Small machine shops want one arm to load a lathe, turn to a pallet and reach into the machine behind, where a six-axis robot's elbow strikes the doors. They need a seven-axis articulated robot arm that can move its elbow aside while the tool stays still. It stands on the floor in a guarded cell, among oil mist and swarf dust at up to 40 °C, on two shifts. Nothing on it may catch on a machine. The tool needs twelve small 24 V wires and two 4 mm air lines.

The maker machines, paints and assembles in its own shop. It buys mouldings, castings, forgings, extrusions, sheet work, printed parts, gears, motors and electronics from ordinary suppliers.

| Need | Target or limit |
|---|---|
| Yearly volume | 300 |
| Payload | 10 kg, its centre up to 120 mm ahead of the tool face or 150 mm to its side |
| Reach, shoulder to wrist centre | at least 650 mm |
| Travel | rolling joints ±150°, bending joints ±95° |
| Speed | every joint 150°/s, the tool's own turn 350°/s |
| Repeatability | ±0.15 mm |
| Width across a joint, above the base | 230 mm; at the wrist 160 mm |
| Floor space, without cable plugs | 350 × 260 mm |
| Mass | 70 kg |
| Supply | existing cabinet: three-phase 200 V servo drives, 24 V and 5 V, 1.5 kVA in all |
| Power failure | holds any pose with full payload |
| Position memory | four years without resetting |
| Floor fixing | four M12 anchors on a 196 mm square |
| Tool face | ISO 9409-1-63-4-M6 |
| Works cost | €14,000 |

## Design

**What the stretched arm asks**

The worst pose is the arm level and straight. I call the joints S, L, E, U, R, B and T from the floor up. Rolls and bends alternate, and all axes cross without offsets, so the elbow can swing about the line from shoulder to wrist.

Two links of 325 mm would just give the reach. But along the upper arm, half of reducer L (85 mm), the whole of actuator E (87 mm) and half of reducer U (71 mm) already take 243 mm. That would leave 82 mm for screw heads, a driver and the turns of the harness. I take 360 mm for both links, and 155 mm from the wrist to the tool face.

The payload then hangs 995 mm from L: 98.1 N × 0.995 m = 98 N m. About U it is 98.1 × 0.635 = 62 N m, and about B 98.1 × 0.275 = 27 N m. I estimate that the arm's own weight adds 101 N m at L and 34 N m at U, to be confirmed by weighing. So L must hold 199 N m and U 96 N m. E sees the same 96 N m when the elbow is bent square and the forearm lies out sideways. R likewise sees B's 27 N m plus a little for the wrist. T sees 98.1 × 0.15 = 15 N m. S lifts nothing, but it swings the same stretched arm as L, so it gets the same drive.

**Where the motors go**

Motors beside the joints, with belts, would allow stock motors. At the wrist a 92 mm motor doesn't fit along the forearm, where reducers R and B stand 66 mm apart, and next to the 110 mm reducer of B it makes 202 mm across, where 160 is allowed. So each joint is one coaxial actuator that joins its two links directly.

Planetary gears lose on repeatability. Three arc minutes of backlash at 995 mm is 0.87 mm. I use flat strain wave reducers with a built-in crossed roller bearing.

Three sizes serve seven joints, which is the first choice that the cost target makes: 600, 600 and 900 actuators a year share most of their pieces, instead of 300 each of seven kinds. I count on 70% efficiency.

- Size 40 at S and L: 2.85 N m × 121 × 0.7 = 241 N m, rated 240, against 199.
- Size 32 at E and U: 1.4 × 121 × 0.7 = 119, rated 118, against 96. It would be too weak for L.
- Size 25 at R and B: rated 47 against 27 and the wrist's own weight. It would be too weak for U.
- Size 25 at T, geared 51:1: 25 N m against 15. At 101:1 the 350°/s would ask 5,900 rpm of the motor; at 51:1 it asks 2,975.

The reducers' repeated peaks are 432, 233, 110 and 69 N m in the same order.

A fork with a second bearing would steady each bending joint, but it widens a shoulder that already takes 200 of the 230 mm, and its trunnion stands where the cables leave the joint. I leave the work to the crossed rollers alone: those of S are tipped the hardest, by the stretched arm's 199 N m at rest, which on a 132.5 mm track is a couple of 1.5 kN. With the arm's acceleration added, that has to be compared with the catalogue's moment limit. So every link from turret to wrist is one-sided, with a cheek that holds or meets the actuator.

**Cables through everything that turns**

A hose pack outside would snag, so every shaft is hollow. A fixed thin tube inside each keeps the harness off steel that spins at up to 3,430 rpm. Fifteen lines pass S: 171 mm² in a 28 mm bore, or 28% full. The tightest are R and B, with a 15 mm bore about half full. Loose greased cores twist more easily than a jacketed cable, and saddles with foam pads grip them so that the free lengths take the twist. In the tool flange's centre an acetal outlet carries the socket and two air ports.

**Inside an actuator**

From the load side come reducer, motor, brake, encoder. The wave generator has no coupling of its own, so the frame's spigot and the shaft's nose must centre the reducer. Both are held to about h6. That is why frames and shafts are turned: the bores and the spigot need one common axis. The frames are 6061-T6, with the stator shrunk in; the shafts are 42CrMo4, hardened and ground where seals and bearings sit.

Spring-applied brakes hold on power failure: 5 N m × 121 = 605 N m at L, 2.6 × 121 = 315 at U, 1.4 × 101 = 141 at B and 1.4 × 51 = 71 at T. A cell of 3.6 Ah feeds seven turn counters at 70 µA, which is 51,000 hours. It goes in through a window in the connector plate, so it can be changed with the cabinet on.

**Links that can be cast and still threaded with cable**

Milled from solid, the turret alone needs a 178 × 178 × 288 mm block: 25 kg of aluminium, most of it for chips. Die casting can't core the way from the drum into the neck, and six die-casting tools don't pay at 300 a year. Sand casting in A356 does both jobs, and it is the cost target's second choice. Iron links would weigh 2.7 times as much and eat into L's margin of 41 N m. The base doesn't move, so there iron is right.

The necks are open channels, so the harness can be laid in from the side. Their side walls carry the load: 20 mm thick in the turret, where the 432 N m peak of S over 112 mm between the walls' middles is 3.9 kN in each, and 12 mm in the three slimmer necks. Draft runs from a parting in the link's middle plane, and machined faces get 2 mm of stock. Six moulded ABS covers close the cheeks. Their bosses and notches come out of the tool finished.

The tool flange is C45, because users' screws go in and out of it for years. The connector plate is flat laser-cut steel. It faces backwards, so the sockets add to the base's length and not its width.

**Putting it together**

Each actuator is built and tested on the bench. S goes into the base, then links and actuators follow in turn, with the harness threaded as the arm grows and its contacts fitted into the plugs afterwards. Pins, bushes and nose seals are pressed into the bare links, so no press force goes through a reducer. The two inner screws of S, E and R are reached through capped holes in the cheek's round end. For service, the plugs of six joints lie right under a cover; those of S are deep in the base, under its actuator.

**Check against the brief**

- Payload: missed in the forearm's neck, which has next to no reserve against fatigue. The continuous torque is enough at every axis, with the least margin at L (199 of 240 N m) and at E and U (96 of 118). The endurance of the forearm and the turret under it is to be tested.
- Reach: met, 720 mm.
- Travel: met by the set ranges, at least ±170° in roll and ±110° in bend. The controller alone sets these limits. There are no mechanical stops, so a control fault could wind up the harness. Every joint needs a fixed stop that holds against the moving arm, for which S, R and T can give up some of their ±180°. That need is missed: the blow of the arm at full speed, and a place for each stop where nothing catches on it, have to be worked out.
- Speed: geared for 170°/s or more, and 400°/s at the tool, but not shown. At L even 150°/s takes 3,025 rpm, all that the motor's rating gives (900 W at 2.85 N m), so the motors' top speeds have to be confirmed. Acceleration of S is to be tested.
- Repeatability: to be tested. The encoders sit on the motor shafts and don't see the reducers' wind-up.
- Width: met, about 200 mm at the shoulder and 139 at the wrist.
- Floor space: met, 298 × 230 mm with the sockets.
- Mass: met, 60 kg.
- Supply: voltages met; 1.5 kVA is to be tested. The motors' ratings add up to 3.3 kW, so they can't all work at full power together. The controller has to be set to cap what they draw together at 1.3 kVA, since brakes, encoders and tool take about 0.1 kVA more. This may slow the quickest moves.
- Power failure: met on the brakes' ratings, at least three times the load (605 N m against 199 at L). Closing in motion, they can load a reducer beyond its repeated peak (605 against 432), so its momentary limit must be checked.
- Position memory: met, 5.9 years by capacity and about five with the cell's ageing.
- Floor fixing: met, four 14 mm holes on a 196 mm square.
- Tool face: met in its sizes, but the counterbores of the flange's own eight screws notch the edge of the 80 mm spigot. About three quarters of it is left to centre a tool; the buyer has still to be asked if that will do.
- Elbow: met, the seventh joint lets it swing aside with the tool still.
- Tool's wires and air: met, a twelve-pole socket and two M3 ports fed by 4 mm lines.
- Nothing to catch: met. No cable shows above the base. Bare screw heads would stand 4 mm proud round the tool flange and 6 mm round the base's upper flange, and the groove for the screw heads of B, which is open at the forearm's round end, would be a slot about 5 mm wide. So the base's flange is 13 mm thick, with its heads sunk in it. On the reducers of B and T an aluminium ring, 4 mm thick like the heads, fills the room between them; the two M3 screws that hold the reducer on the bench hold the ring too. At B it leaves a gap of about 1 mm, and at T the flange's grease plugs come out over two shallow notches in it.
- Mist, dust and 40 °C: to be tested. The press fits in the frames hold to about 78 °C as drawn. At the loose end of N7 a bearing's outer ring may not be tight even cold, so a tighter fit must be chosen. An open 6 mm vent in the base would let in dust and mist, so a disc of sintered bronze is pressed into it as a filter. It isn't proof against a jet.
- Two shifts: not shown. The reducers' life has to be worked out for a typical work cycle.
- Cost: not costed, which needs suppliers' quotes before release. Three actuator sizes, sand castings and flat sheet serve it.

The weakest spot is the forearm's neck. I estimate 58 MPa there in motion, reversing as the roll joints turn, against a fatigue limit of about 59 MPa for the casting. A break would drop the load, so the neck needs half as much section modulus again, for 58 / 1.5 = 39 MPa, at some cost in weight and perhaps in B's travel. How thick its walls can grow beside the harness, and how deep the channel can be under the groove of B, has to be worked out. It needs an endurance test before release. So does the radius beside L's seat in the turret, where I estimate 64 MPa at rated torque, about half of it steady weight. At the 432 N m peak the other half grows to 32 × 432 / 240 = 58 MPa, so that radius must grow too, or the peak be limited. The elbow link also has only about 3 mm of wall outside the groove for the reducer's bolt heads. Its strength has to be worked out, or the boss there made wider.

**An arm without stops, on too thin a neck**

The model that follows has neither the fixed stops nor the stronger neck, and both hold up its release. So does the radius in the turret, unless the peak torque is limited. The power cap doesn't, but each arm needs it set before it starts work.

design.py (build123d, millimetres) builds the pieces and their assembly, and ends with product, the parts list, where each made piece names the folder of its shop programs. Its other words: bodies: what moves as one, the first standing still; joins: how the copies of a body hold; joints: a tree, each at 0 in the pose drawn; couples: gears, screws, belts and cables; cables: drawn only; order: each copy with the way it comes from, and how far; show: about six seconds of the product at work; stands: false if it is held, hung or bolted down; mounted: what a wall, door or bench holds; carries: the load of its use; yearly: how many are made in a year; spec: the ratings, loads, sizes and flows of such a product; drives: what moves each axis; tools: tool points with their payload; unit: two parts of one bought reducer or screw; tolerances: datums, sizes and fits that matter, by piece. Part 1 of 3:

FILE: design.py
import math
from bisect import bisect
from collections import defaultdict
from functools import cache
from types import SimpleNamespace as Sizes

from build123d import *


# ---------------------------------------------------------------- axes
SHOULDER_Z, UPPER_ARM, FOREARM, WRIST = 360, 360, 360, 155
AXES = "SLEURBT"
POSE = [-24, 3, 43, 22, -64, 50, 0]
RANGE = [180, 110, 170, 135, 180, 110, 180]
SPEED = [170, 170, 170, 170, 200, 200, 400]
RATIO = [121, 121, 121, 121, 101, 101, 51]  # the circular spline is the output: catalogue ratio plus one
# Continuous and peak torque, N m. The first is the motor's through the reducer at 70%, inside the reducer's average limit (260, 151 and 75 by size); the second is the reducer's.
TORQUE = [(240, 432), (240, 432), (118, 233), (118, 233), (47, 110), (47, 110), (25, 69)]
# Where each reducer's brim lies: along z from the floor (S) or from the pitch axis below (E, R, T), along y from the arm's middle plane (L, U, B).
S_BRIM, L_BRIM, E_BRIM, U_BRIM, R_BRIM, B_BRIM, T_BRIM = 138, -18, 177, 3, 217, -1.5, 121

# ---------------------------------------------------------------- actuators
# Each lies along z, with z = 0 at the flexspline's brim, the output above it and its leads leaving on the -y side. The reducers' faces are those of the SHD-2SH catalogue.
A40 = Sizes(size=40, od=170, ring=28, length=33, brim=4, brim_bore=140, circle=158, out_circle=120, pilot=132, m=6, bolt=50, keeper=35, out_bolt=20, web=12, land=18, port=40.5, port_m=5,
            flex=100, wave=10, wave_bore=40, wave_circle=52, wave_m=5, wave_bolt=14, flange=10, body=144, stator=126, magnets=80, yoke=72, stack=22, field=11, coil=6, rear_m=4,
            shaft=40, bore=32, bearing=52, seal=47, clip=(37.5, 1.75), tube=30, nose_seal=47, board_x=15)
A32 = Sizes(size=32, od=142, ring=23.6, length=27.9, brim=3.6, brim_bore=114, circle=132, out_circle=99, pilot=110, m=5, bolt=40, keeper=30, out_bolt=16, web=9, land=17, port=34, port_m=5,
            flex=80, wave=8.6, wave_bore=32, wave_circle=44, wave_m=4, wave_bolt=12, flange=8, body=120, stator=104, magnets=66, yoke=59, stack=16, field=9, coil=4, rear_m=4,
            shaft=35, bore=26, bearing=47, seal=42, clip=(33, 1.5), tube=24, nose_seal=42, board_x=10)
A25 = Sizes(size=25, od=110, ring=19.5, length=22, brim=3.4, brim_bore=88, circle=102, out_circle=76, pilot=84, m=4, bolt=35, keeper=25, out_bolt=12, web=7, land=14, port=27.4, port_m=4,
            flex=61, wave=6.3, wave_bore=24, wave_circle=33, wave_m=3, wave_bolt=8, flange=8, body=92, stator=78, magnets=48, yoke=42, stack=12, field=7, coil=4.7, rear_m=3,
            shaft=25, bore=19, bearing=37, seal=32, clip=(23.9, 1.2), tube=17, nose_seal=32, board_x=0)
ACTUATOR = [A40, A40, A32, A32, A25, A25, A25]
BOLTS, BOLT_FIRST = 12, 15  # holes on each face of a reducer (S, E and R use nine of the output's, T eight); the first of the outer ones, in degrees
KEEPERS, DOWEL_AT, GREASE_AT, REAR_SCREWS, WAVE_SCREWS = (0, 180), 285, (15, 195), (45, 135, 225, 315), (0, 90, 180, 270)  # degrees
DOWEL_LENGTH, DOWEL_DEPTH, FRAME_DOWEL_AT, FRAME_DOWEL = 10, 5.5, 90, 5  # a diamond pin clocks each link on its output, and a dowel each frame in its link
TOOL_DOWEL_LENGTH, TOOL_DOWEL_DEPTH = 8, 4  # the tool flange's diamond pin is shorter: its hole ends well under the spigot's root
DIAMOND_TIGHT, DIAMOND_PLAY, DIAMOND_LAND, DIAMOND_WAIST = 0.02, 0.03, 0.2, 0.7  # its shank is p6 and its head e7; the lands' and the head's width, in diameters
GAP, SLIP, PLAY, TIGHT, LEAD = 1, 0.04, 0.16, 0.02, 0.5  # link to outer ring; off a turned spigot; off a frame in its casting; interference of a keyway; lead-in chamfer
# The wave generator has no coupling, so the frame's spigot and the shaft's nose centre the reducer: both are h6, as its catalogue asks. How far under size they are drawn, and h6 by diameter.
PILOT_PLAY, H6 = 0.01, {24: 0.013, 32: 0.016, 40: 0.016, 88: 0.022, 114: 0.023, 140: 0.025}  # at 114 the band is 0.001 wider, the closest that a lathe holds
RACE_TIGHT, SHRUNK = {40: 0.035, 32: 0.035, 25: 0.03}, 0.09  # interference of the bearings' outer rings (N7) and of the stator: tight in aluminium to 78 C
HEAD_ROOM = 0.8  # round the reducer's bolt heads
HEAD_RING_WEB = 1  # what the keepers clamp of the ring that fills the room between the heads on B and T
HUB_TOP, HUB_LOW, HUB_WALL, BEARING_W, SEAL_W, SEAL_STOP, SPIGOT, ABUTMENT = 9, -10, 4, 7, 4, 0.8, 2, 1.6
STACK_TOP, WINDING, WINDING_AIR, AIR_GAP, STATOR_GROOVE, CHAMBER, LID = -11, 4.5, 1.5, 0.4, 1.5, 7, 3.5
LID_HUB, LID_EDGE, LID_SINK = 2, 2, 2.2
TUBE_WALL, TUBE_SKIM, TUBE_TIGHT, LIP, LIP_R = 1, 0.2, 0.04, 2, 1.8  # the cable tube, what is turned off its seats, their interference; the rounded lips that cover its ends
COLLAR, BUSH_WALL, BUSH_TIGHT, BUSH_PLAY = 1, 2.5, 0.08, 0.2  # the bush that carries its front end
KEY, KEY_LENGTH, KEY_DEPTH, KEY_RISE = 3, 20, 1.8, 1.4  # DIN 6885
YOKE_BOSS = 1.2  # the wall of the yoke's boss, which bears on the rear bearing's inner ring; the keyway cuts right through it
BRAKE_BORE, BRAKE_HUB, BRAKE_FLATS, DUST_SEAL = 13, 9, 5.5, (15, 5)  # diameters, over the shaft's
EXITS, EXIT_HOLE, GROMMET_LIP, SLEEVE, LUG_AT = (225, 315), 7, 1, (5, 3.3), 270  # where the motor's and the encoder's leads leave, in degrees
HEAD_AT, HEAD_SCREWS, BOARD_IN, BOARD_OUT, BOARD_SPAN, BOARD_SCREW, BOARD_PLUG_AT, BOARD_T = 110, [(19.5, -9.5), (19.5, 9.5)], 22, 38, 66, (34, 57), 37, 1.6
# Latching connectors: the socket's width and height, and where its key stands. Each has two ribbed pegs. B and T share a pair with a row of poles each.
CONNECTORS = {"Motor": (12.4, 9, 1.5), "Encoder": (15, 5.5, -2), "Wrist motor": (21.4, 9, 3), "Wrist encoder": (15, 7.5, -2)}
SOCKET_LENGTH, PLUG_LENGTH, SOCKET_BEHIND, PEG, PEG_LENGTH, PEG_PITCH = 17, 7, 19, 3, 3.2, 9
# Each saddle fits the lines under it, so that they can't spread and lie lower: its inside width, and their height.
SADDLES = {25: 11, 21: 11, 17: 11, 13: 11, 18: 4}
SADDLE_T, SADDLE_SCREW, SADDLE_FOOT, SADDLE_STRIP = 1, 8, 12.5, 10
RIBS = 0.2  # by so much the crush ribs of a plastic peg or cap are wider than their hole
PAD_FREE, PAD_T = 6, 4  # the sponge rubber that presses the harness against a saddle: a third squeezed
for a in (A40, A32, A25):
    a.wave_top = a.length - 1.5
    a.wave_low = a.wave_top - a.wave
    a.stack_low = STACK_TOP - a.stack
    a.brake_top = a.stack_low - WINDING - WINDING_AIR
    a.field_top = a.clip_top = a.brake_top - 7
    a.field_low = a.field_top - a.field
    a.back = a.field_low + 4.5
    a.key_low = a.brake_top - 5
    a.lid = a.field_low - CHAMBER
    a.rear = a.lid - LID
    a.shaft_end = a.lid + LID_HUB + 0.8
    a.rear_circle = (a.body + a.stator) / 2
    a.exit_circle = a.stator - 10
    a.nose_top = a.length + SEAL_W - 1
    a.bush_low = a.length + SEAL_W
    a.bush_top = a.length + a.web + 2.5
    a.tube_top = a.bush_top - LIP - 0.3
    a.stator_screw = 6 if a.body - a.stator < 17 else 8
PEDESTAL_D, BASE_FLANGE_D, BASE_FLANGE_T, BASE_CIRCLE, BASE_BOLTS, BASE_PILOT, PEDESTAL_THREAD = 172, 204, 7, 188, 16, 164, 14
BASE_SINK = 6  # the base frame's flange is thicker by so much than under its screws' heads, which are sunk in it

# ---------------------------------------------------------------- castings
STOCK, PRINT, DRAFT = 2, 28, 1.1  # machining allowance, length of a core print, degrees from the parting at x = 0
FOOT, FOOT_T, FOOT_R, ANCHOR, ANCHOR_D = 228, 15, 18, 196, 14
FOOT_DOWELS, FOOT_DOWEL_D, EARTH_AT = [(48, -104.5), (-48, 104.5)], 6, (-48, -104.5)
EYES, EYE_M, EYE_SEAT = [(x, y) for x in (-68, 68) for y in (-103, 103)], 8, 21  # threads for the four DIN 580 eyebolts that the folded arm is lifted by
DRUM_D, DRUM_Z, BASE_WALL, BASE_DRAFT = 208, 96, 8, 1.5
BASE_SEAT = DRUM_Z - S_BRIM
NOSE_W, NOSE_Z, VENT_D, VENT_AT = 136, 82, 6, (-38, 24)
BOX_X, BOX_Z = -164, 136
BOX_PLAN = [(BOX_X - 5.4, -116, 6), (-126, -116, 16), (-103, -64, 14), (-103, 44, 12), (BOX_X - 5.4, 44, 6)]
PLATE_Y, PLATE_Z, PLATE_W, PLATE_H, PLATE_T, PLATE_RIM, PLATE_CORNER = -36, 68, 144, 122, 2, 12, 4  # the connector plate
PLATE_SCREWS = [(x, y) for x in (-66, 0, 66) for y in (-55, 55)]
PORTS = Sizes(power=(24, -6), encoder=(-22, -6), user=(26, -38), air=[(0, -38), (-26, -38)], battery=(0, 36), earth=(50, 30), window=(60, 22), battery_pitch=68, big=32, small=12, pitch=31, air_d=12.2)
# A cheek is round about its pitch axis and runs out in a neck of half width "half", from "waist" to "end". It lies between y = "inner" and the cover's seat at y = "rim".
# "crown" gives the cover's height along the neck, "full" how square its section is, "screws" their places as fractions of half the outline.
TURRET = Sizes(r=88, half=66, waist=0, end=146, blend=40, corner=18, rim=-69, inner=-16, edge=12, wall=7, m=4, full=2.9,
               crown=[(-88, 26), (-45, 32), (0, 37), (70, 37), (110, 32), (146, 25)], screws=[0.14, 0.35, 0.72])
SHOULDER = Sizes(r=89, half=62, waist=82, end=116, blend=30, corner=18, rim=66, inner=8.2, edge=7, wall=7, m=4, full=2.4,
                 crown=[(-89, 18), (-40, 25), (0, 27), (60, 23), (116, 13)], screws=[0.12, 0.42, 0.78])
UPPER = Sizes(r=76, half=60, waist=0, end=132, blend=50, corner=14, rim=60, inner=6.4, edge=12, wall=7, m=4, full=3.2,
              crown=[(-76, 21), (-30, 27), (0, 28), (60, 27), (100, 21), (132, 16)], screws=[0.12, 0.35, 0.58, 0.8])
ELBOW = Sizes(r=74.5, half=42.5, waist=102, end=168, blend=70, corner=14, rim=-58, inner=-19, edge=12, wall=6, m=4, full=2.7,
              crown=[(-74.5, 21), (-40, 31), (0, 36), (35, 31), (68, 23), (108, 25), (135, 20), (168, 10)], screws=[0.1, 0.34, 0.885])
ELBOW_BOSS_D, ELBOW_BOSS_EDGE = 148, 5  # a boss round axis U fills out the cheek's edge, to leave a wall outside the groove for the reducer's bolt heads
FORE = Sizes(r=55, half=41, waist=0, end=116, blend=60, corner=11, rim=-47, inner=-11, edge=8, wall=6, m=3, full=2.9,
             crown=[(-55, 16), (-20, 21), (10, 21), (50, 17), (90, 16), (116, 13)], screws=[0.13, 0.42, 0.84])
HAND = Sizes(r=56.5, half=46, waist=42, end=62, blend=15, corner=10, rim=48, inner=3.5, edge=2, wall=5.5, m=3, full=2.5,
             crown=[(-56.5, 18), (-20, 21), (10, 22), (40, 21), (62, 18)], screws=[0.15, 0.46, 0.8])
TURRET_D, TURRET_LOW, TURRET_TOP, TURRET_EDGE = 178, 160, 226, 14
# The turret's neck carries the torque of S in its two side walls, which are thick and run down through the drum. This is the hollow between them
TURRET.hollow = Sizes(r=78, half=46, waist=0, end=139, blend=30, corner=10)
NECK_WALL = 12  # the three slim necks are open channels too: their side walls are this thick, and take in the bosses of the last cover screws
for cheek, blend, corner in ((UPPER, 20, 12), (ELBOW, 70, 12), (FORE, 30, 5)):
    cheek.hollow = Sizes(r=cheek.r - cheek.wall, half=cheek.half - NECK_WALL, waist=cheek.waist, end=cheek.end - cheek.wall, blend=blend, corner=corner)
SOCKET_D, SOCKET_LOW, SOCKET_EDGE, SOCKET_STEP = 145, 91, 21, 152
CUP_D, CUP_LOW, CUP_TOP, CUP_EDGE = 150, 172, 243, 28
# Oval sections of the elbow link's collar and the forearm's cone: z, half width, y from, y to.
ELBOW_ROWS = [(88, 12, -50, -28), (103, 19, -53, -10), (118, 23, -54, 10), (133, 27, -55, 30), (148, 39, -56, 45), (163, 52.5, -56, 54), (178, 56, -56, 56), (193, 56, -56, 56), (208, 56, -56, 56), (223, 56, -56, 56)]
CONE_ROWS = [(222, 54, -54, 54), (234, 54, -54, 54), (246, 51, -53, 52), (258, 43, -50, 44), (270, 35, -47, 36), (282, 29, -44, 30), (294, 17, -41, 2), (304, 9, -38, -22)]
COLLAR_D, COLLAR_LOW, COLLAR_TOP, LUG_R, LUG_Y = 118, 212, 250, 65, (4, 42)
BARREL_D, BARREL_LOW, BARREL_EDGE = 112, 58, 20
RIM_PAST, WRIST_RIM_PAST = 0.5, 2.5  # how far a cover's seat runs on past its cheek's end: on the wrist, far enough to leave the barrel's blend a blunt edge
COVER_WALL, COVER_INSET, COVER_SEAT, COVER_BOSS, COVER_DRAFT = 2.5, 1, 3, 2, 1.5
MARK_W, MARK_LENGTH, MARK_DEPTH, MARK_PAD = 2, 14, 1, (24, 11, 1.5)  # home marks, and the cast pads that some lie on
CAP_T, PRY_SLOT, ACCESS_DEPTH, DRIVER_WAY = 5, (1.2, 2), 14, 5
# The tool face is ISO 9409-1-63-4-M6: spigot 80 h8, recess 40 H7, four threads and a 6 H7 pin hole on a 63 circle. A tool engages either by TOOL_REACH at most.
TOOL_D, TOOL_SPIGOT, TOOL_RECESS, TOOL_STEP, TOOL_CIRCLE, TOOL_HOLES, TOOL_PIN_AT = 88, 79.98, 40, 6, 63, (45, 135, 225, 315), 90
TOOL_SCREWS = [angle for angle in range(0, 360, 360 // BOLTS) if angle % 90]  # the pin hole takes a screw's place
TOOL_BORE, TOOL_THREAD, TOOL_PIN, TOOL_PORT = 25, 9, 7, 24.8
TOOL_REACH, TOOL_HEAD, TOOL_BOLT = 5, 2.8, 10  # the flange's own screws have low heads (DIN 7984): they stay under a tool's pilot and still clamp over a diameter of steel
TOOL_SINK = TOOL_REACH + TOOL_HEAD
OUTLET = Sizes(d=15.1, length=14, socket=(0, 2.5), socket_d=8, air=[(-2.9, -4.2), (2.9, -4.2)], barb=7)  # the user's wires and air end in the flange's centre
TOOL_SOCKET = Sizes(pitch=0.5, collar=9.6, flats=9, height=0.8)  # it screws into the outlet by an M8x0.5 panel thread, and its collar stays under a tool's pilot

# ---------------------------------------------------------------- standard screws: pitch, clearance hole, head, hexagon
PITCH = {2.5: 0.45, 3: 0.5, 4: 0.7, 5: 0.8, 6: 1, 8: 1.25}
CLEAR = {2.5: 2.9, 3: 3.4, 4: 4.5, 5: 5.5, 6: 6.6}
HEAD = {2.5: 4.5, 3: 5.5, 4: 7, 5: 8.5, 6: 10}
HEXAGON = {2.5: 2, 3: 2.5, 4: 3, 5: 4, 6: 5}
COUNTERBORE = {3: 6.5, 4: 8, 5: 10, 6: 12}
LOCK_T, LUG_T, LUG_LENGTH = {3: 0.4, 4: 0.5}, {3: 0.6, 4: 0.8}, {3: 10.5, 4: 14}  # toothed washers and ring terminals
# Screws on sheet and on plastic carry a captive DIN 7980 spring washer, which keeps them tight: its diameter and thickness, and the screw's length
SEMS = {3: Sizes(d=5.6, t=1, length=10), 4: Sizes(d=7, t=1.2, length=12)}


# ================================================================ shapes that many pieces share
UP = (Align.CENTER, Align.CENTER, Align.MIN)


def outline(corners, plane=Plane.XY):
    """A polygon; a third number rounds that corner."""
    with BuildSketch() as s:
        with BuildLine():
            Polyline([c[:2] for c in corners], close=True)
        make_face()
        for c in corners:
            if len(c) > 2:
                fillet(s.vertices().sort_by_distance((*c[:2], 0))[0], c[2])
    face = s.face()
    return plane * (face if face.normal_at().Z > 0 else -face)


def turned(profile, at=Plane.XY, mode=Mode.ADD):
    """Revolves a profile of (radius, height) about the plane's normal."""
    revolve(outline(profile, Plane(at.origin, at.x_dir, -at.y_dir)), Axis(at.origin, at.z_dir), mode=mode)


def disc(d, z0, z1, at=Plane.XY, places=((0, 0),), mode=Mode.ADD):
    with Locations(at), Locations([(x, y, min(z0, z1)) for x, y in places]):
        Cylinder(d / 2, abs(z1 - z0), align=UP, mode=mode)


def bore(d, z0, z1, at=Plane.XY, places=((0, 0),)):
    disc(d, z0, z1, at, places, Mode.SUBTRACT)


def drilled_depth(m, depth):
    return depth + round(2 * PITCH[m], 1)


def tapped(m, depth, at, places=((0, 0),)):
    """Blind threads that run down from a plane."""
    bore(m, 1, -depth, at, places)
    bore(m - PITCH[m], 0, -drilled_depth(m, depth), at, places)


def reamed(d, depth, at, places):
    """Blind holes for pins that run down from a plane."""
    bore(d, 1, -depth, at, places)
    bore(d - 0.2, 0, -depth - 0.5, at, places)


def ordered(edges):
    """Edges by their place, so that a fillet on them is built alike every time."""
    return sorted(edges, key=lambda e: [round(v, 1) for v in e.center()])


def flipped(at):
    return Plane(at.origin, at.x_dir, -at.z_dir)


def radial(r, angle, z, at=Plane.XY):
    """A plane that touches a cylinder about the plane's normal, facing out."""
    out = at.x_dir * math.cos(math.radians(angle)) + at.y_dir * math.sin(math.radians(angle))
    return Plane(at.origin + at.z_dir * z + out * r, at.z_dir, out)


def ring(d_out, d_in, z0, z1):
    with BuildPart() as p:
        disc(d_out, z0, z1)
        bore(d_in, z0, z1)
    return p.part


def block(x, y, z, at=Plane.XY, mode=Mode.ADD):
    with Locations(at), Locations((min(x), min(y), min(z))):
        Box(abs(x[1] - x[0]), abs(y[1] - y[0]), abs(z[1] - z[0]), align=Align.MIN, mode=mode)


def ridge(at, draft=DRAFT, reach=300):
    """Trims what lies over a plane to a low roof with its ridge on the mould's parting."""
    across, eaves = Vector(1, 0, 0), -reach * math.tan(math.radians(draft))
    extrude(outline([(-reach, eaves), (0, 0), (reach, eaves), (reach, 60), (-reach, 60)], Plane(at.origin, across, across.cross(at.z_dir))), reach, both=True, mode=Mode.SUBTRACT)


def around(d, angles):
    return [(d / 2 * math.cos(math.radians(a)), d / 2 * math.sin(math.radians(a))) for a in angles]


def spaced(count, first=0):
    return [first + 360 * k / count for k in range(count)]


def between(table, s):
    """A smooth curve through a table of (place, value)."""
    k = min(max(bisect([t[0] for t in table], s) - 1, 0), len(table) - 2)
    slope = lambda i: (table[min(i + 1, len(table) - 1)][1] - table[max(i - 1, 0)][1]) / (table[min(i + 1, len(table) - 1)][0] - table[max(i - 1, 0)][0])
    (s0, a), (s1, b) = table[k], table[k + 1]
    t, h = (s - s0) / (s1 - s0), s1 - s0
    return (1 + 2 * t) * (1 - t) ** 2 * a + t * (1 - t) ** 2 * h * slope(k) + t * t * (3 - 2 * t) * b + t * t * (t - 1) * h * slope(k + 1)


def lofted(rows, inset=0):
    """A body through oval sections along z."""
    with BuildPart() as p:
        for z, half, y0, y1 in rows:
            with BuildSketch(Plane.XY.offset(z)), Locations((0, (y0 + y1) / 2)):
                add(Face(Wire([Edge.make_spline([(x * (half - inset), y * ((y1 - y0) / 2 - inset)) for x, y in around(2, spaced(16, -90))], periodic=True, parameters=list(range(17)))])))
        loft()
    return p.part


# ---------------------------------------------------------------- cheeks and their covers
def cheek_plane(c, z, toward):
    """The cover's seat: z points out of the link, y along the neck."""
    out = Vector(0, math.copysign(1, c.rim), 0)
    return Plane((0, c.rim, z), Vector(0, 0, toward).cross(out), out)


TURRET.at, UPPER.at, FORE.at = (cheek_plane(c, z, -1) for c, z in ((TURRET, SHOULDER_Z), (UPPER, UPPER_ARM), (FORE, FOREARM)))
SHOULDER.at, ELBOW.at, HAND.at = (cheek_plane(c, 0, 1) for c in (SHOULDER, ELBOW, HAND))
CHEEKS = [TURRET, SHOULDER, UPPER, ELBOW, FORE, HAND]
for cheek, housing_d in zip(CHEEKS, (TURRET_D, SOCKET_D, CUP_D, 2 * ELBOW_ROWS[-1][1], COLLAR_D, BARREL_D)):
    cheek.depth, cheek.housing = abs(cheek.rim - cheek.inner), housing_d
    cheek.rim_end = cheek.end + (WRIST_RIM_PAST if cheek is HAND else RIM_PAST)


def cheek_face(c, inset=0):
    """A cheek's outline. Its end is bowed, so that the pattern draws."""
    if c.waist:
        turn = math.atan2(c.waist, c.half) - math.acos(c.r / math.hypot(c.half, c.waist))
        side = [(c.r * math.cos(turn), c.r * math.sin(turn)), (c.half, c.waist), (c.half, c.end - 2)]
    else:
        side = [(c.half, math.sqrt(c.r ** 2 - c.half ** 2)), (c.half, c.end - 2)]
    other = [(-x, y) for x, y in side]
    with BuildSketch() as s:
        with BuildLine():
            ThreePointArc(other[0], (0, -c.r), side[0])
            Polyline(side)
            ThreePointArc(side[-1], (0, c.end), other[-1])
            Polyline(other)
        make_face()
        for k, radius in ((-1, c.corner), (-2, c.blend)):
            fillet([s.vertices().sort_by_distance((*p[k], 0))[0] for p in (side, other)], radius)
        if inset:
            offset(amount=-inset)
    face = s.face()
    return face if face.normal_at().Z > 0 else -face


def half_outline(c, inset):
    """Points along one side of a cheek, from its round tip to the middle of its end."""
    wire = cheek_face(c, inset).outer_wire()
    points = [p for p in wire.positions([k / 2000 for k in range(2000)]) if p.X >= 0]
    return sorted(points, key=lambda p: math.atan2(p.Y, p.X))


def cover_screws(c):
    if not hasattr(c, "holes"):
        side = half_outline(c, c.m + 2)
        c.holes = [(way * round(p.X * 2) / 2, round(p.Y * 2) / 2) for p in (side[int(f * len(side))] for f in c.screws) for way in (1, -1)]
    return c.holes


def cheek_blank(c):
    """The cheek as the pattern has it: it runs on past the rim as a core print."""
    with BuildPart() as p:
        extrude(c.at.offset(-c.depth - 1) * cheek_face(c), c.depth + 1 + STOCK + PRINT, dir=c.at.z_dir)
        ridge(flipped(c.at.offset(-c.depth)))
        fillet(ordered(p.edges(Select.LAST).filter_by(lambda e: abs(e.center().X) > 0.01)), c.edge)
    return p.part


def dome(c, wall=0):
    """A cover's outer body, or with a wall the room under it."""
    inset = COVER_INSET + wall
    side = [p for p in half_outline(c, inset) if p.X > c.r / 9 and p.Y < c.end - inset - 2]
    tip, end = -c.r + inset, side[-1].Y + 0.3
    fall = lambda d, reach: (1 - max(1 - d / reach, 0) ** c.full) ** (1 / c.full)
    fine = [(p.X, p.Y, (between(c.crown, p.Y) - wall) * fall(p.Y - tip, 0.8 * c.r) * fall(end - p.Y, c.corner * 1.5)) for p in side]
    run = [0]
    for a, b in zip(fine, fine[1:]):
        run.append(run[-1] + math.dist(a, b))
    sections, lean = [], 2 * math.tan(math.radians(COVER_DRAFT))
    for k in range(45):
        half, s, high = fine[min(bisect(run, run[-1] * k / 44) - 1, len(fine) - 1)]
        drawn = lambda x, z: (x * (half - lean * z), s + lean * z * (1 - 2 * (s - tip) / (end - tip)), z)
        arch = [drawn(math.copysign(abs(x) ** (2 / c.full), x), high * abs(y) ** (2 / c.full)) for x, y in around(2, (4, 14, 30, 50, 72, 84, 90, 96, 108, 130, 150, 166, 176))]
        foot = [drawn(x, -bool(wall)) for x in (1, -1)]
        sections.append(Wire([Edge.make_spline([foot[0], *arch, foot[1]], parameters=[0, 0.8, 1.7, 2.8, 4.1, 5.8, 7.1, 8.2, 9.3, 10.6, 12.3, 13.6, 14.7, 15.6, 16.4]), Edge.make_line(*foot[::-1])]))
    return Solid.make_loft(sections)


# ================================================================ the links
# Each link is drawn upright, about its own roll axis. A seat is the plane of an actuator's brim in the link's coordinates.
def seat(origin, output, y):
    return Plane(origin, Vector(y).cross(Vector(output)), output)


X, Y, Z = Vector(1, 0, 0), Vector(0, 1, 0), Vector(0, 0, 1)
FRAME_SEAT = [seat((0, 0, S_BRIM), Z, -X), seat((0, L_BRIM, SHOULDER_Z), Y, -Z), seat((0, 0, E_BRIM), Z, -Y), seat((0, U_BRIM, UPPER_ARM), -Y, -Z),
              seat((0, 0, R_BRIM), Z, Y), seat((0, B_BRIM, 0), -Y, -Z), seat((0, 0, T_BRIM), Z, -Y)]
OUTPUT_SEAT = [seat((0, 0, S_BRIM), Z, -Y), seat((0, L_BRIM, 0), Y, Z), seat((0, 0, E_BRIM), Z, Y), seat((0, U_BRIM, 0), -Y, Z),
               seat((0, 0, R_BRIM), Z, -Y), seat((0, B_BRIM, FOREARM), -Y, -Z), seat((0, 0, T_BRIM), Z, Y)]
S, L, E, U, R, B, T = range(7)
FRAME_CLEAR, CORED_CLEAR, ROOT_R = {L: 181, U: 155, B: 114.6}, (L, U), 5  # room for a frame's flange beside the neck, where the core forms it, and the radius at its root
OUTPUT_CLEAR = {S: A40.od + 1.6, L: 176, E: A32.od + 1.6, U: 154, R: A25.od + 1.6, B: 117}  # bore of a skirt, or room beside the neck
RELIEF_W = {S: 11.6, L: 16.6, E: 10.1, U: 10.1, R: 8.6, B: 14}  # the groove in which the reducer's bolt heads run
GROOVE_R, GROOVE_RUN_OUT = 4, 48  # that of B crosses the forearm's neck: it has round roots, and runs straight out through the neck's sides this far from the axis
# A roll axis' screws stand in columns: two in the cheek and seven outside it. The harness takes the place at 90 degrees, the neck's wall those at 30 and 150.
INSIDE, OUTSIDE = (60, 120), (180, 210, 240, 270, 300, 330, 0)
COLUMNS = {S: Sizes(inside=52, inside_bolt=60, outside=42, outside_bolt=50, d=18, sink=12, access=8, top=TURRET_TOP + 1 - S_BRIM),  # heights of the heads' seats over the output face
           E: Sizes(inside=32, inside_bolt=40, outside=32, outside_bolt=40, d=16, sink=14, access=8, top=CUP_TOP + 3 - E_BRIM),
           R: Sizes(inside=13, inside_bolt=20, outside=9, outside_bolt=16, d=14, sink=8, access=6, top=CONE_ROWS[-3][0] - R_BRIM)}
# Saddles (width, y) on the rear covers and on the webs of the pitch axes. The sockets (x, y) of E and R stand on the webs of L and U, under the covers.
REAR_SADDLES = {S: [(25, 44)], L: [(25, 44)], U: [(17, 38)], B: [(18, 20), (18, -33.5)]}
WEB_SADDLE, WEB_SOCKET, WEB_THREAD, WEB_LUG = {L: (21, 38), U: (17, 27), B: (13, 21)}, {L: (20, 82), U: (17, 72)}, 5.5, (-28, 0)


def along(r, z):
    """The place of a mark that runs along a roll axis, on the +x side."""
    return Plane((r, 0, z), Z, X)


def across(r, y, z):
    return Plane((r, y, z), Y, X)


# Each axis has a pair of home marks, which are in line at its zero; they give the motor's turn, and the encoder's stored angle gives the rest.
PADDED = {"Shoulder link": along(SOCKET_D / 2 + MARK_PAD[2], SOCKET_STEP - 13), "Upper arm": along(CUP_D / 2 + MARK_PAD[2], CUP_LOW + 14),
          "Elbow link": along(ELBOW_ROWS[-1][1] + MARK_PAD[2], 195), "Wrist housing": along(BARREL_D / 2 + MARK_PAD[2], 99)}
MARKS = {
    "Base frame": [Plane((-PEDESTAL_D / 2, 0, -11), Z, -X)],
    "Turret": [Plane((0, -TURRET_D / 2, TURRET_LOW + 12), Z, -Y), across(TURRET.r, -40, SHOULDER_Z)],
    "Shoulder link": [across(SHOULDER.r, 33, 0), PADDED["Shoulder link"]],
    "Upper arm": [PADDED["Upper arm"], across(UPPER.r, 25, UPPER_ARM)],
    "Elbow link": [across(ELBOW.r, -42, 0), PADDED["Elbow link"]],
    "Forearm": [along(COLLAR_D / 2, COLLAR_LOW + 11), across(FORE.r, -36, FOREARM)],
    "Wrist housing": [across(HAND.r, 19, 0), PADDED["Wrist housing"]],
    "Tool flange": [along(TOOL_D / 2, WRIST - TOOL_STEP - 4)],
}
GREASE_R = {S: TURRET_D / 2, L: SHOULDER.r, E: CUP_D / 2, U: ELBOW.r, R: COLLAR_D / 2, B: FORE.r, T: TOOL_D / 2}


def blended(a, b, radius):
    with BuildPart() as p:
        add(a)
        add(b)
        fillet(ordered(p.edges(Select.NEW)), radius)
    return p.part


def padded(blank, name):
    """A blank with the pad for its roll axis' mark."""
    length, width, height = MARK_PAD
    with BuildPart() as p:
        add(blank)
        with BuildSketch(PADDED[name]):
            RectangleRounded(length - 4, width - 4, 2)
        extrude(amount=-height - 1.5, taper=-35)
    return p.part


def drum(d, low, high, edge, rise):
    """A round body, flat at "low" and closed at "high" by a shallow cone."""
    with BuildPart() as p:
        turned([(0, low), (d / 2, low), (d / 2, high, edge), (0, high + rise)])
    return p.part


def housing(d, low, high, edge):
    """A roll housing, open at "low"; its closed end has the mould's draft."""
    end = Plane((0, 0, high), X, Z * math.copysign(1, high - low))
    with BuildPart() as p:
        disc(d, -abs(high - low), 1, end)
        ridge(end)
        fillet(ordered(p.edges(Select.LAST).filter_by(GeomType.LINE, reverse=True)), edge)
    return p.part


def drafted(face, height, edge=0):
    with BuildPart() as p:
        extrude(face, height, taper=BASE_DRAFT)
        if edge:
            fillet(p.faces().sort_by(Axis.Z)[-1].edges(), edge)
    return p.part


def rectangle(x, y, radius, at=Plane.XY):
    return outline([(x[0], y[0], radius), (x[1], y[0], radius), (x[1], y[1], radius), (x[0], y[1], radius)], at)


# ---------------------------------------------------------------- what the cores leave hollow
def cheek_room(c, floor):
    """The hollow of a cheek: down to "floor" round the axis and deeper in the neck, between the bosses of the cover's screws."""
    with BuildPart() as p:
        hollow = cheek_face(c.hollow) if hasattr(c, "hollow") else cheek_face(c, c.wall)
        extrude(c.at.offset(c.wall - c.depth) * hollow, c.depth + STOCK + 2 - c.wall, dir=c.at.z_dir)
        fillet(p.faces().sort_by(Axis(c.at.origin, c.at.z_dir))[0].edges(), 3.5)
        bore(2 * (c.r + c.wall + 1.5), -c.depth, -abs(c.rim - floor), c.at)
        bore(2 * c.m + 3, -c.depth, STOCK + 2, c.at, cover_screws(c))
    return p.part


def drum_room(room, c):
    """A roll housing's hollow, which stays a wall's thickness behind the cover's seat."""
    with BuildPart() as p:
        add(room)
        block((-200, 200), (-200, c.rim_end + c.wall), (-c.wall, 100), c.at, Mode.SUBTRACT)
    return p.part


def cored_frame_seat(j):
    a = ACTUATOR[j]
    with BuildPart() as p:
        disc(a.body - 2 * STOCK, -a.flange - a.land - 1, -a.flange + STOCK + PRINT, FRAME_SEAT[j])
        if j in CORED_CLEAR:
            r = FRAME_CLEAR[j] / 2
            turned([(0, STOCK), (r, STOCK, ROOT_R - STOCK), (r, STOCK + PRINT), (0, STOCK + PRINT)], FRAME_SEAT[j].offset(-a.flange))
        if j not in FRAME_CLEAR:
            r = a.body / 2 + 1.5
            turned([(0, -land_low(j)), (r, -land_low(j)), (r, a.rear + 1), (r - 3, a.rear - 2), (0, a.rear - 2)], FRAME_SEAT[j])
    return p.part


def cored_output_seat(j, low):
    a, face = ACTUATOR[j], ACTUATOR[j].ring + GAP - STOCK
    wide = OUTPUT_CLEAR[j] / 2 - (STOCK if j in COLUMNS else 0)
    with BuildPart() as p:
        turned([(0, low), (wide, low), (wide, face), (a.pilot / 2 - STOCK, face), (a.pilot / 2 - STOCK, a.length - STOCK), (a.tube / 2 + 0.5, a.length - STOCK),
                (a.tube / 2 + 0.5, a.length + a.web + 3), (0, a.length + a.web + 3)], OUTPUT_SEAT[j])
    return p.part


def columns(j):
    a, c = ACTUATOR[j], COLUMNS[j]
    bore(c.sink + 6, a.length, c.top, OUTPUT_SEAT[j], around(a.out_circle, OUTSIDE))
    bore(c.d, a.length, a.length + c.inside + STOCK, OUTPUT_SEAT[j], around(a.out_circle, INSIDE))


def web_top(j):
    return ACTUATOR[j].length + ACTUATOR[j].web + 1.5


def land_low(j):
    return ACTUATOR[j].flange + ACTUATOR[j].land


# ---------------------------------------------------------------- what is machined
def over_rim(c, height):
    """All that stands higher than the cover's seat, but for the roll housing past the cover's end."""
    with BuildPart() as p:
        block((-200, 200), (-200, c.end + 30), (STOCK, 100), c.at)
        bore(c.housing + 4, -100, 400)
        block((-200, 200), (-200, c.rim_end), (height, 100), c.at)
    return p.part


def rim_thread(c):
    return 2 * c.m + 1


def cut_rim(c):
    add(over_rim(c, 0), mode=Mode.SUBTRACT)
    tapped(c.m, rim_thread(c), c.at, cover_screws(c))


def frame_thread(a):
    return a.bolt - a.ring - a.flange + 2 * PITCH[a.m]


def cut_frame_seat(j):
    a = ACTUATOR[j]
    at = FRAME_SEAT[j].offset(-a.flange)
    if j in CORED_CLEAR:
        r = FRAME_CLEAR[j] / 2
        turned([(0, 0), (r, 0, ROOT_R), (r, STOCK + 6), (0, STOCK + 6)], at, Mode.SUBTRACT)
    else:
        bore(FRAME_CLEAR.get(j, 300), 0, 60 if j not in FRAME_CLEAR else STOCK + 6, at)
    turned([(0, 1), (a.body / 2 + LEAD, 1), (a.body / 2 + LEAD, 0), (a.body / 2, -LEAD), (a.body / 2, -a.land - 0.5), (0, -a.land - 0.5)], at, Mode.SUBTRACT)
    tapped(a.m, frame_thread(a), at, around(a.circle, spaced(BOLTS, BOLT_FIRST)))
    reamed(a.m, DOWEL_DEPTH, at, frame_dowel(a.circle))


def frame_dowel(circle):
    return around(circle, [FRAME_DOWEL_AT])


def port_height(j):
    return TOOL_PORT if j == T else ACTUATOR[j].port


def grease_ports(j):
    return [radial(GREASE_R[j], angle, port_height(j), OUTPUT_SEAT[j]) for angle in (GREASE_AT if j != R else (165, 345))]


def grease_depth(j):
    return GREASE_R[j] - ACTUATOR[j].flex / 2 + 4.5


def grease_outlets(j):
    return around(ACTUATOR[j].flex - 3, GREASE_AT if j != R else (165, 345))


def relief(j):
    """Outer and inner diameter and floor of the groove for the reducer's bolt heads."""
    a = ACTUATOR[j]
    outer = OUTPUT_CLEAR[B] if j == B else a.circle + HEAD[a.m] + 2 * HEAD_ROOM
    return outer, outer - 2 * RELIEF_W[j], a.ring + a.m + HEAD_ROOM


def cut_neck_groove():
    """The groove of B, as wide as the room beside the neck, and its run-outs."""
    at, (outer, inner, floor) = OUTPUT_SEAT[B], relief(B)
    turned([(inner / 2, 0), (outer / 2, 0), (outer / 2, floor, GROOVE_R), (inner / 2, floor, GROOVE_R)], at, Mode.SUBTRACT)
    with BuildPart() as run_out:
        extrude(outline([(-outer / 2, 0), (GROOVE_RUN_OUT, 0), (GROOVE_RUN_OUT, floor, GROOVE_R), (-outer / 2, floor)], Plane(at.origin, at.y_dir, at.x_dir)), outer / 2, both=True)
        bore(A25.circle, 0, floor, at)
    add(run_out.part, mode=Mode.SUBTRACT)


def diamond_pin(j):
    """The length of an output's diamond pin, and how deep it sits in the link."""
    return (TOOL_DOWEL_LENGTH, TOOL_DOWEL_DEPTH) if j == T else (DOWEL_LENGTH, DOWEL_DEPTH)


def bush_seat(j):
    return TOOL_BORE if j == T else ACTUATOR[j].tube + 2 * BUSH_WALL


def cut_output_seat(j, low):
    """The pilot for the circular spline, the pocket of the nose seal and the tube's bush, the diamond pin's hole and the grease inlet and vent."""
    a, at = ACTUATOR[j], OUTPUT_SEAT[j]
    face, pilot, wide, floor = a.ring + GAP, a.pilot / 2, (a.circle if j == B else OUTPUT_CLEAR.get(j, 200)) / 2, a.bush_low + COLLAR
    turned([(0, low), (wide, low), (wide, face), (pilot + LEAD, face), (pilot, face + LEAD), (pilot, a.length), (a.nose_seal / 2 + LEAD, a.length), (a.nose_seal / 2, a.length + LEAD),
            (a.nose_seal / 2, floor), (bush_seat(j) / 2, floor), (bush_seat(j) / 2, a.bush_top), (0, a.bush_top)], at, Mode.SUBTRACT)
    if j == B:
        cut_neck_groove()
    elif j in RELIEF_W:
        outer, inner, floor = relief(j)
        turned([(inner / 2, a.ring), (outer / 2, a.ring), (outer / 2, floor), (inner / 2, floor)], at, Mode.SUBTRACT)
    reamed(a.m, diamond_pin(j)[1], flipped(at.offset(a.length)), around(a.out_circle, [-DOWEL_AT]))
    bore(3, a.length, port_height(j), at, grease_outlets(j))
    for port in grease_ports(j):
        bore(a.port_m, 1, -6.5, port)
        bore(a.port_m - PITCH[a.port_m], 0, -grease_depth(j), port)


def cut_web(j):
    """A pitch axis' screws stand on spot faces under the cover."""
    a, at = ACTUATOR[j], OUTPUT_SEAT[j]
    places = around(a.out_circle, spaced(BOLTS))
    bore(CLEAR[a.m], a.length - 1, web_top(j), at, places)
    bore(COUNTERBORE[a.m], a.length + a.web, web_top(j) + 1, at, places)
    tapped(3, WEB_THREAD, at.offset(web_top(j)), web_screws(j))
    if j in WEB_SOCKET:
        bore(PEG, 1, -PEG_LENGTH - 0.8, at.offset(web_top(j)), pegs(*WEB_SOCKET[j]))


def web_screws(j):
    """For the harness saddle, and for the forearm's earth lug."""
    return saddle_screws(*WEB_SADDLE[j]) + [WEB_LUG] * (j == B)


def pegs(x, y):
    """The holes for a pair of sockets."""
    return [(i * x, y + k * PEG_PITCH / 2) for i in (-1, 1) for k in (-1, 1)]


def ledge_reach(j, c):
    """How far from the cover's seat the inner columns' heads are milled flat."""
    return abs(c.rim) - around(ACTUATOR[j].out_circle, INSIDE)[0][1] + COLUMNS[j].d / 2 + 0.5


def cut_columns(j, c):
    a, k, at = ACTUATOR[j], COLUMNS[j], OUTPUT_SEAT[j]
    bore(CLEAR[a.m], a.length - 1, a.length + k.inside + 1, at, around(a.out_circle, INSIDE))
    bore(CLEAR[a.m], a.length - 1, a.length + k.outside + 1, at, around(a.out_circle, OUTSIDE))
    bore(k.sink, a.length + k.outside, k.top + 12, at, around(a.out_circle, OUTSIDE))
    for x, s in ledges(j, c):
        with BuildSketch(c.at) as slot, Locations((x, s)):
            SlotCenterToCenter(k.d - 4, ledge_cutter(j))
        extrude(slot.sketch, -ledge_reach(j, c), dir=c.at.z_dir, mode=Mode.SUBTRACT)
    bore(k.access, 5, -ACCESS_DEPTH, access_plane(j, c), around(a.out_circle, INSIDE))


def access_plane(j, c):
    """Over the two inner screws, the cheek's round end has capped holes for a straight driver; this is their lower edge"""
    x = around(ACTUATOR[j].out_circle, INSIDE)[0][0] + COLUMNS[j].access / 2
    return OUTPUT_SEAT[j].offset(c.at.origin.Z + math.sqrt(c.r ** 2 - x ** 2) - OUTPUT_SEAT[j].origin.Z)


def driver_ways():
    """The driver for the inner screws of R passes over the web of B in two shallow grooves: x and both ends, on that web."""
    reach = FORE.r - FORE.wall - 9
    return [((x, -reach), (x, FORE.r + FORE.wall + 3)) for x, _ in around(A25.out_circle, INSIDE)]


def ledge_cutter(j):
    return 10 if j != R else 8


def ledges(j, c):
    a = ACTUATOR[j]
    s = c.at.origin.Z - (OUTPUT_SEAT[j].origin.Z + a.length + COLUMNS[j].inside) - ledge_cutter(j) / 2
    return [(x, s) for x, _ in around(a.out_circle, INSIDE)]


def saddle_screws(width, y=0):
    return [(k * (width / 2 + SADDLE_SCREW), y) for k in (-1, 1)]


def cut_marks(name):
    for place in MARKS[name]:
        with BuildSketch(place.offset(-MARK_DEPTH)) as slot:
            SlotCenterToCenter(MARK_LENGTH, MARK_W)
        extrude(slot.sketch, MARK_DEPTH + 0.5, dir=place.z_dir, mode=Mode.SUBTRACT)


# ---------------------------------------------------------------- base
PLATE, PLATE_THREAD = Plane((BOX_X, PLATE_Y, PLATE_Z), -Y, -X), 13
NOSE_FRONT = Plane((FOOT / 2, 0, 0), Y, X)


@cache
def base_blank():
    floor = Plane.XY.offset(-STOCK)
    barrel = drafted(floor * Face(Wire.make_circle(DRUM_D / 2)), DRUM_Z + 2 * STOCK)
    nose = drafted(rectangle((20, FOOT / 2 - 1.5), (-NOSE_W / 2, NOSE_W / 2), 7, floor), NOSE_Z + STOCK, 4)
    duct = drafted(outline([(-125, -96, 6), (-75, -50, 6), (-75, 41, 6), (-125, 41, 6)], floor), DRUM_Z - 2, 3)
    with BuildPart() as p:
        add(blended(blended(barrel, nose, 4), duct, 4))
        add(drafted(outline(BOX_PLAN, floor), BOX_Z + STOCK, 5))
        add(drafted(rectangle((-FOOT / 2, FOOT / 2), (-FOOT / 2, FOOT / 2), FOOT_R, floor), FOOT_T + 1.5 + STOCK, 2))
    return p.part


@cache
def base_room():
    floor, inner = Plane.XY.offset(-STOCK - 1), DRUM_D / 2 - BASE_WALL
    with BuildPart() as p:
        turned([(0, -STOCK - 1), (inner, -STOCK - 1), (inner - 2, DRUM_Z - 17, 8), (BASE_PILOT / 2 - STOCK, DRUM_Z - 17), (BASE_PILOT / 2 - STOCK, DRUM_Z + STOCK + 1), (0, DRUM_Z + STOCK + 1)])
        add(drafted(rectangle((20, FOOT / 2 - 1.5 - BASE_WALL), (BASE_WALL - NOSE_W / 2, NOSE_W / 2 - BASE_WALL), 6, floor), NOSE_Z + STOCK - BASE_WALL + 1, 4))
        add(drafted(outline([(BOX_X + 8, -108, 7), (-131, -108, 9), (-110, -62, 9), (-110, 37, 8), (BOX_X + 8, 37, 7)], floor), BOX_Z + STOCK - 6, 3))
        add(drafted(outline([(-130, -84, 6), (-70, -36, 6), (-70, 33, 6), (-130, 33, 6)], floor), DRUM_Z - 15, 3))
        w, h = PLATE_W / 2 - PLATE_RIM, PLATE_H / 2 - PLATE_RIM
        extrude(rectangle((-w, w), (-h, h), 6, PLATE.offset(-16)), 16 + 8, dir=PLATE.z_dir)
    return p.part


def anchors():
    return [(x * ANCHOR / 2, y * ANCHOR / 2) for x in (-1, 1) for y in (-1, 1)]


@cache
def make_base():
    with BuildPart() as p:
        add(base_blank())
        add(base_room(), mode=Mode.SUBTRACT)
        bore(600, -10, 0)
        block((-100, 100), (-100, 100), (0, 20), PLATE, Mode.SUBTRACT)
        top, foot = Plane.XY.offset(DRUM_Z), Plane.XY.offset(FOOT_T)
        bore(BASE_FLANGE_D + 1, 0, 5, top)
        turned([(0, 0), (BASE_PILOT / 2 + LEAD, 0), (BASE_PILOT / 2, -LEAD), (BASE_PILOT / 2, -17.5), (0, -17.5)], top, Mode.SUBTRACT)
        tapped(6, 11, top, around(BASE_CIRCLE, spaced(BASE_BOLTS, 180 / BASE_BOLTS)))
        reamed(A40.m, DOWEL_DEPTH, FRAME_SEAT[S].offset(BASE_SEAT), frame_dowel(BASE_CIRCLE))
        bore(ANCHOR_D, 0, FOOT_T + 2, places=anchors())
        bore(26, 0, 2, foot, anchors())
        bore(FOOT_DOWEL_D, 0, FOOT_T + 2, places=FOOT_DOWELS)
        bore(EYE_M, 0, FOOT_T + 2, places=EYES)
        bore(EYE_SEAT, 0, 2, foot, EYES)
        bore(VENT_D, 0, -BASE_WALL - 6, NOSE_FRONT, [VENT_AT])
        bore(14, 0, 2, foot, [EARTH_AT])
        tapped(6, 10, foot, [EARTH_AT])
        tapped(4, PLATE_THREAD, PLATE, PLATE_SCREWS)
    return p.part


# ---------------------------------------------------------------- turret: on the output of S, holds actuator L
@cache
def turret_blank():
    return blended(housing(TURRET_D, TURRET_LOW - 2 * STOCK - 2, TURRET_TOP + 2, TURRET_EDGE), cheek_blank(TURRET), 9)


@cache
def turret_room():
    with BuildPart() as p:
        add(drum_room(drum(TURRET_D - 2 * TURRET.wall, S_BRIM + web_top(S), TURRET_TOP - TURRET.wall, TURRET_EDGE - TURRET.wall, 3), TURRET))
        half = TURRET.hollow.half
        for side in (-1, 1):
            extrude(rectangle((side * half, side * TURRET.half), (-TURRET_D / 2, -4), 5, Plane.XY.offset(S_BRIM)), TURRET_TOP - S_BRIM, dir=Z, mode=Mode.SUBTRACT)
        add(cheek_room(TURRET, L_BRIM - land_low(L)))
        extrude(rectangle((3 - half, half - 3), (TURRET.rim + TURRET.wall - 2, TURRET.inner - TURRET.wall - 1), 8, Plane.XY.offset(TURRET_TOP - 20)), 22)  # the harness' way from the drum into the neck
        columns(S)
        add(cored_output_seat(S, TURRET_LOW - S_BRIM - STOCK - PRINT))
        add(cored_frame_seat(L))
    return p.part


@cache
def make_turret():
    with BuildPart() as p:
        add(turret_blank())
        add(turret_room(), mode=Mode.SUBTRACT)
        bore(300, TURRET_LOW - 50, TURRET_LOW)
        cut_rim(TURRET)
        cut_output_seat(S, 0)
        cut_columns(S, TURRET)
        cut_frame_seat(L)
        cut_marks("Turret")
    return p.part

# ---------------------------------------------------------------- shoulder link: on the output of L, holds actuator E
@cache
def shoulder_blank():
    return padded(blended(housing(SOCKET_D, E_BRIM - A32.flange + 2 * STOCK + 2, SOCKET_LOW, SOCKET_EDGE), cheek_blank(SHOULDER), 10), "Shoulder link")


@cache
def shoulder_room():
    with BuildPart() as p:
        add(drum_room(drum(SOCKET_D - 2 * SHOULDER.wall, E_BRIM - land_low(E), SOCKET_LOW + 2 + 6, SOCKET_EDGE - SHOULDER.wall, -2), SHOULDER))
        add(cheek_room(SHOULDER, L_BRIM + web_top(L)))
        add(cored_output_seat(L, A40.ring - 12))
        add(cored_frame_seat(E))
    return p.part


@cache
def make_shoulder_link():
    with BuildPart() as p:
        add(shoulder_blank())
        add(shoulder_room(), mode=Mode.SUBTRACT)
        cut_rim(SHOULDER)
        cut_output_seat(L, A40.ring - STOCK)
        cut_web(L)
        cut_frame_seat(E)
        add(ring(SOCKET_D + 4, A32.od, SOCKET_STEP, E_BRIM), mode=Mode.SUBTRACT)
        cut_marks("Shoulder link")
    return p.part


# ---------------------------------------------------------------- upper arm: on the output of E, holds actuator U
@cache
def upper_blank():
    return padded(blended(housing(CUP_D, CUP_LOW - 2 * STOCK - 2, CUP_TOP + 3, CUP_EDGE), cheek_blank(UPPER), 9), "Upper arm")


@cache
def upper_room():
    with BuildPart() as p:
        add(drum_room(drum(CUP_D - 2 * UPPER.wall, E_BRIM + web_top(E), CUP_TOP - UPPER.wall, CUP_EDGE - UPPER.wall, 3), UPPER))
        add(cheek_room(UPPER, U_BRIM + land_low(U)))
        extrude(rectangle((-46.5, 46.5), (UPPER.inner + UPPER.wall + 2, UPPER.rim - UPPER.wall - 1), 12, Plane.XY.offset(CUP_TOP - 24)), 28)  # the harness' way from the cup into the neck
        columns(E)
        add(cored_output_seat(E, CUP_LOW - E_BRIM - STOCK - PRINT))
        add(cored_frame_seat(U))
    return p.part


@cache
def make_upper_arm():
    with BuildPart() as p:
        add(upper_blank())
        add(upper_room(), mode=Mode.SUBTRACT)
        bore(300, CUP_LOW - 50, CUP_LOW)
        cut_rim(UPPER)
        cut_output_seat(E, -10)
        cut_columns(E, UPPER)
        cut_frame_seat(U)
        cut_marks("Upper arm")
    return p.part


# ---------------------------------------------------------------- elbow link: on the output of U, holds actuator R
@cache
def elbow_blank():
    inner = flipped(ELBOW.at.offset(-ELBOW.depth))
    with BuildPart() as boss:
        turned([(0, -ELBOW.edge), (ELBOW_BOSS_D / 2, -ELBOW.edge), (ELBOW_BOSS_D / 2, 1, ELBOW_BOSS_EDGE), (0, 1)], inner)
        ridge(inner)
    with BuildPart() as p:
        add(blended(lofted(ELBOW_ROWS), cheek_blank(ELBOW), 6))
        add(boss.part)
    return padded(p.part, "Elbow link")


@cache
def elbow_room():
    with BuildPart() as p:
        add(lofted(ELBOW_ROWS[1:], ELBOW.wall + 1.5))
        bore(200, R_BRIM - land_low(R), 300)
        add(cheek_room(ELBOW, U_BRIM - web_top(U)))
        add(cored_output_seat(U, A32.ring - 12))
        add(cored_frame_seat(R))
    return p.part


@cache
def make_elbow_link():
    with BuildPart() as p:
        add(elbow_blank())
        add(elbow_room(), mode=Mode.SUBTRACT)
        cut_rim(ELBOW)
        cut_output_seat(U, A32.ring - STOCK)
        cut_web(U)
        cut_frame_seat(R)
        cut_marks("Elbow link")
    return p.part


# ---------------------------------------------------------------- forearm: between the outputs of R and B
@cache
def forearm_blank():
    low = COLLAR_LOW - 2 * STOCK - 2
    with BuildPart() as lug:
        add(drum(2 * LUG_R, low, COLLAR_TOP - 2, 4, 2))
        block((0, LUG_R + 1), LUG_Y, (low, COLLAR_TOP), mode=Mode.INTERSECT)
    with BuildPart() as p:
        add(blended(lofted(CONE_ROWS), cheek_blank(FORE), 5))
        add(drum(COLLAR_D, low, COLLAR_TOP, 4, 3))
        add(lug.part)
    return p.part


@cache
def forearm_room():
    with BuildPart() as p:
        add(lofted([(z - 3, *rest) for z, *rest in CONE_ROWS[1:-1]], FORE.wall))
        disc(A25.out_circle + 8, R_BRIM + web_top(R), CONE_ROWS[-2][0] - FORE.wall, mode=Mode.INTERSECT)
        block((-100, 100), (-100, 300), (-FORE.wall, 50), FORE.at, Mode.SUBTRACT)
        add(cheek_room(FORE, B_BRIM - web_top(B)))
        columns(R)
        add(cored_output_seat(R, COLLAR_LOW - R_BRIM - STOCK - PRINT))
        add(cored_output_seat(B, A25.ring - 16))
    return p.part


@cache
def make_forearm():
    with BuildPart() as p:
        add(forearm_blank())
        add(forearm_room(), mode=Mode.SUBTRACT)
        bore(300, COLLAR_LOW - 50, COLLAR_LOW)
        cut_rim(FORE)
        cut_output_seat(R, -10)
        cut_columns(R, FORE)
        cut_output_seat(B, A25.ring - STOCK)
        cut_web(B)
        for a, b in driver_ways():
            with BuildSketch(OUTPUT_SEAT[B].offset(A25.length + A25.web)):
                SlotArc(Edge.make_line(a, b), DRIVER_WAY)
            extrude(amount=3, mode=Mode.SUBTRACT)
        cut_marks("Forearm")
    return p.part


# ---------------------------------------------------------------- wrist housing: holds actuators B and T
@cache
def wrist_blank():
    return padded(blended(housing(BARREL_D, T_BRIM - A25.flange + 2 * STOCK + 2, BARREL_LOW, BARREL_EDGE), cheek_blank(HAND), 5), "Wrist housing")


@cache
def wrist_room():
    land = B_BRIM + land_low(B)
    with BuildPart() as p:
        add(drum_room(drum(BARREL_D - 2 * HAND.wall, T_BRIM - land_low(T), BARREL_LOW + 1.5 + 4.2, BARREL_EDGE - HAND.wall, -1.5), HAND))
        add(cheek_room(HAND, land))
        extrude(rectangle((-32, 32), (land + 1, HAND.rim - HAND.wall - 0.5), 10, Plane.XY.offset(40)), 30)  # the harness' way to actuator T
        add(cored_frame_seat(B))
        add(cored_frame_seat(T))
    return p.part


@cache
def make_wrist_housing():
    with BuildPart() as p:
        add(wrist_blank())
        add(wrist_room(), mode=Mode.SUBTRACT)
        cut_rim(HAND)
        cut_frame_seat(B)
        cut_frame_seat(T)
        cut_marks("Wrist housing")
    return p.part


# ---------------------------------------------------------------- tool flange
TOOL_FACE = Plane((0, 0, WRIST), OUTPUT_SEAT[T].x_dir, Z)


@cache
def make_tool_flange():
    a = A25
    with BuildPart() as p:
        rim, spigot, recess, step = TOOL_D / 2, TOOL_SPIGOT / 2, TOOL_RECESS / 2, WRIST - TOOL_STEP
        turned([(TOOL_BORE / 2, T_BRIM + a.ring), (rim, T_BRIM + a.ring), (rim, step - LEAD), (rim - LEAD, step), (spigot, step), (spigot, WRIST - LEAD), (spigot - LEAD, WRIST),
                (recess + LEAD, WRIST), (recess, WRIST - LEAD), (recess, step), (TOOL_BORE / 2, step)])
        cut_output_seat(T, 0)
        places = around(a.out_circle, TOOL_SCREWS)
        bore(CLEAR[a.m], -20, 0, TOOL_FACE, places)
        bore(COUNTERBORE[a.m], -TOOL_SINK, 0, TOOL_FACE, places)
        bore(6, -TOOL_THREAD, 0, TOOL_FACE, around(TOOL_CIRCLE, TOOL_HOLES))
        bore(5, -TOOL_THREAD - 1.6, 0, TOOL_FACE, around(TOOL_CIRCLE, TOOL_HOLES))
        reamed(6, TOOL_PIN, TOOL_FACE, around(TOOL_CIRCLE, [TOOL_PIN_AT]))
        cut_marks("Tool flange")
    return p.part


OUTLET_FACE = Plane.XY.offset(WRIST - TOOL_STEP)


def outlet_profile():
    """From the recess' floor down: the head, the collar that the nose seal holds, and the shank on which the cable tube runs."""
    head, collar, shank, low = (TOOL_BORE + BUSH_TIGHT) / 2, A25.nose_seal / 2 - 0.2, OUTLET.d / 2, T_BRIM + A25.bush_low - OUTLET_FACE.origin.Z
    return [(head - 0.3, 0), (head, -0.3), (head, low + COLLAR), (collar, low + COLLAR), (collar, low), (shank, low), (shank, LEAD - OUTLET.length), (shank - LEAD, -OUTLET.length)]


@cache
def make_flange_outlet():
    """It shuts the flange's centre against dirt and coolant."""
    with BuildPart() as p:
        turned([(0, 0), *outlet_profile(), (0, -OUTLET.length)])
        bore(OUTLET.socket_d, 0, -OUTLET.length, places=[OUTLET.socket])
        bore(3, 0, -OUTLET.length, places=OUTLET.air)
    return p.part


# ---------------------------------------------------------------- covers
def cover_outside(c):
    """The dome; each screw stands in a notch that is open to the side."""
    edge = cheek_face(c).outer_wire()
    with BuildPart() as p:
        add(dome(c))
        for hole in cover_screws(c):
            out = edge.closest_points(Vector(hole))[0]
            with BuildSketch(Plane.XY.offset(COVER_SEAT)):
                SlotCenterPoint(((hole[0] + out.X) / 2, (hole[1] + out.Y) / 2), hole, COUNTERBORE[c.m])
            extrude(amount=40, taper=-COVER_DRAFT, mode=Mode.SUBTRACT)
    return p.part


def cover_room(c):
    r = COUNTERBORE[c.m] / 2 + COVER_BOSS
    with BuildPart() as p:
        add(dome(c, COVER_WALL))
        with Locations([(x, y, -2) for x, y in cover_screws(c)]):
            Cone(r, r + 45 * math.tan(math.radians(COVER_DRAFT)), 45, align=UP, mode=Mode.SUBTRACT)
    return p.part


def make_cover(c):
    with BuildPart() as p:
        add(cover_outside(c))
        add(cover_room(c), mode=Mode.SUBTRACT)
        bore(CLEAR[c.m], -1, COVER_SEAT + 1, places=cover_screws(c))
    return p.part
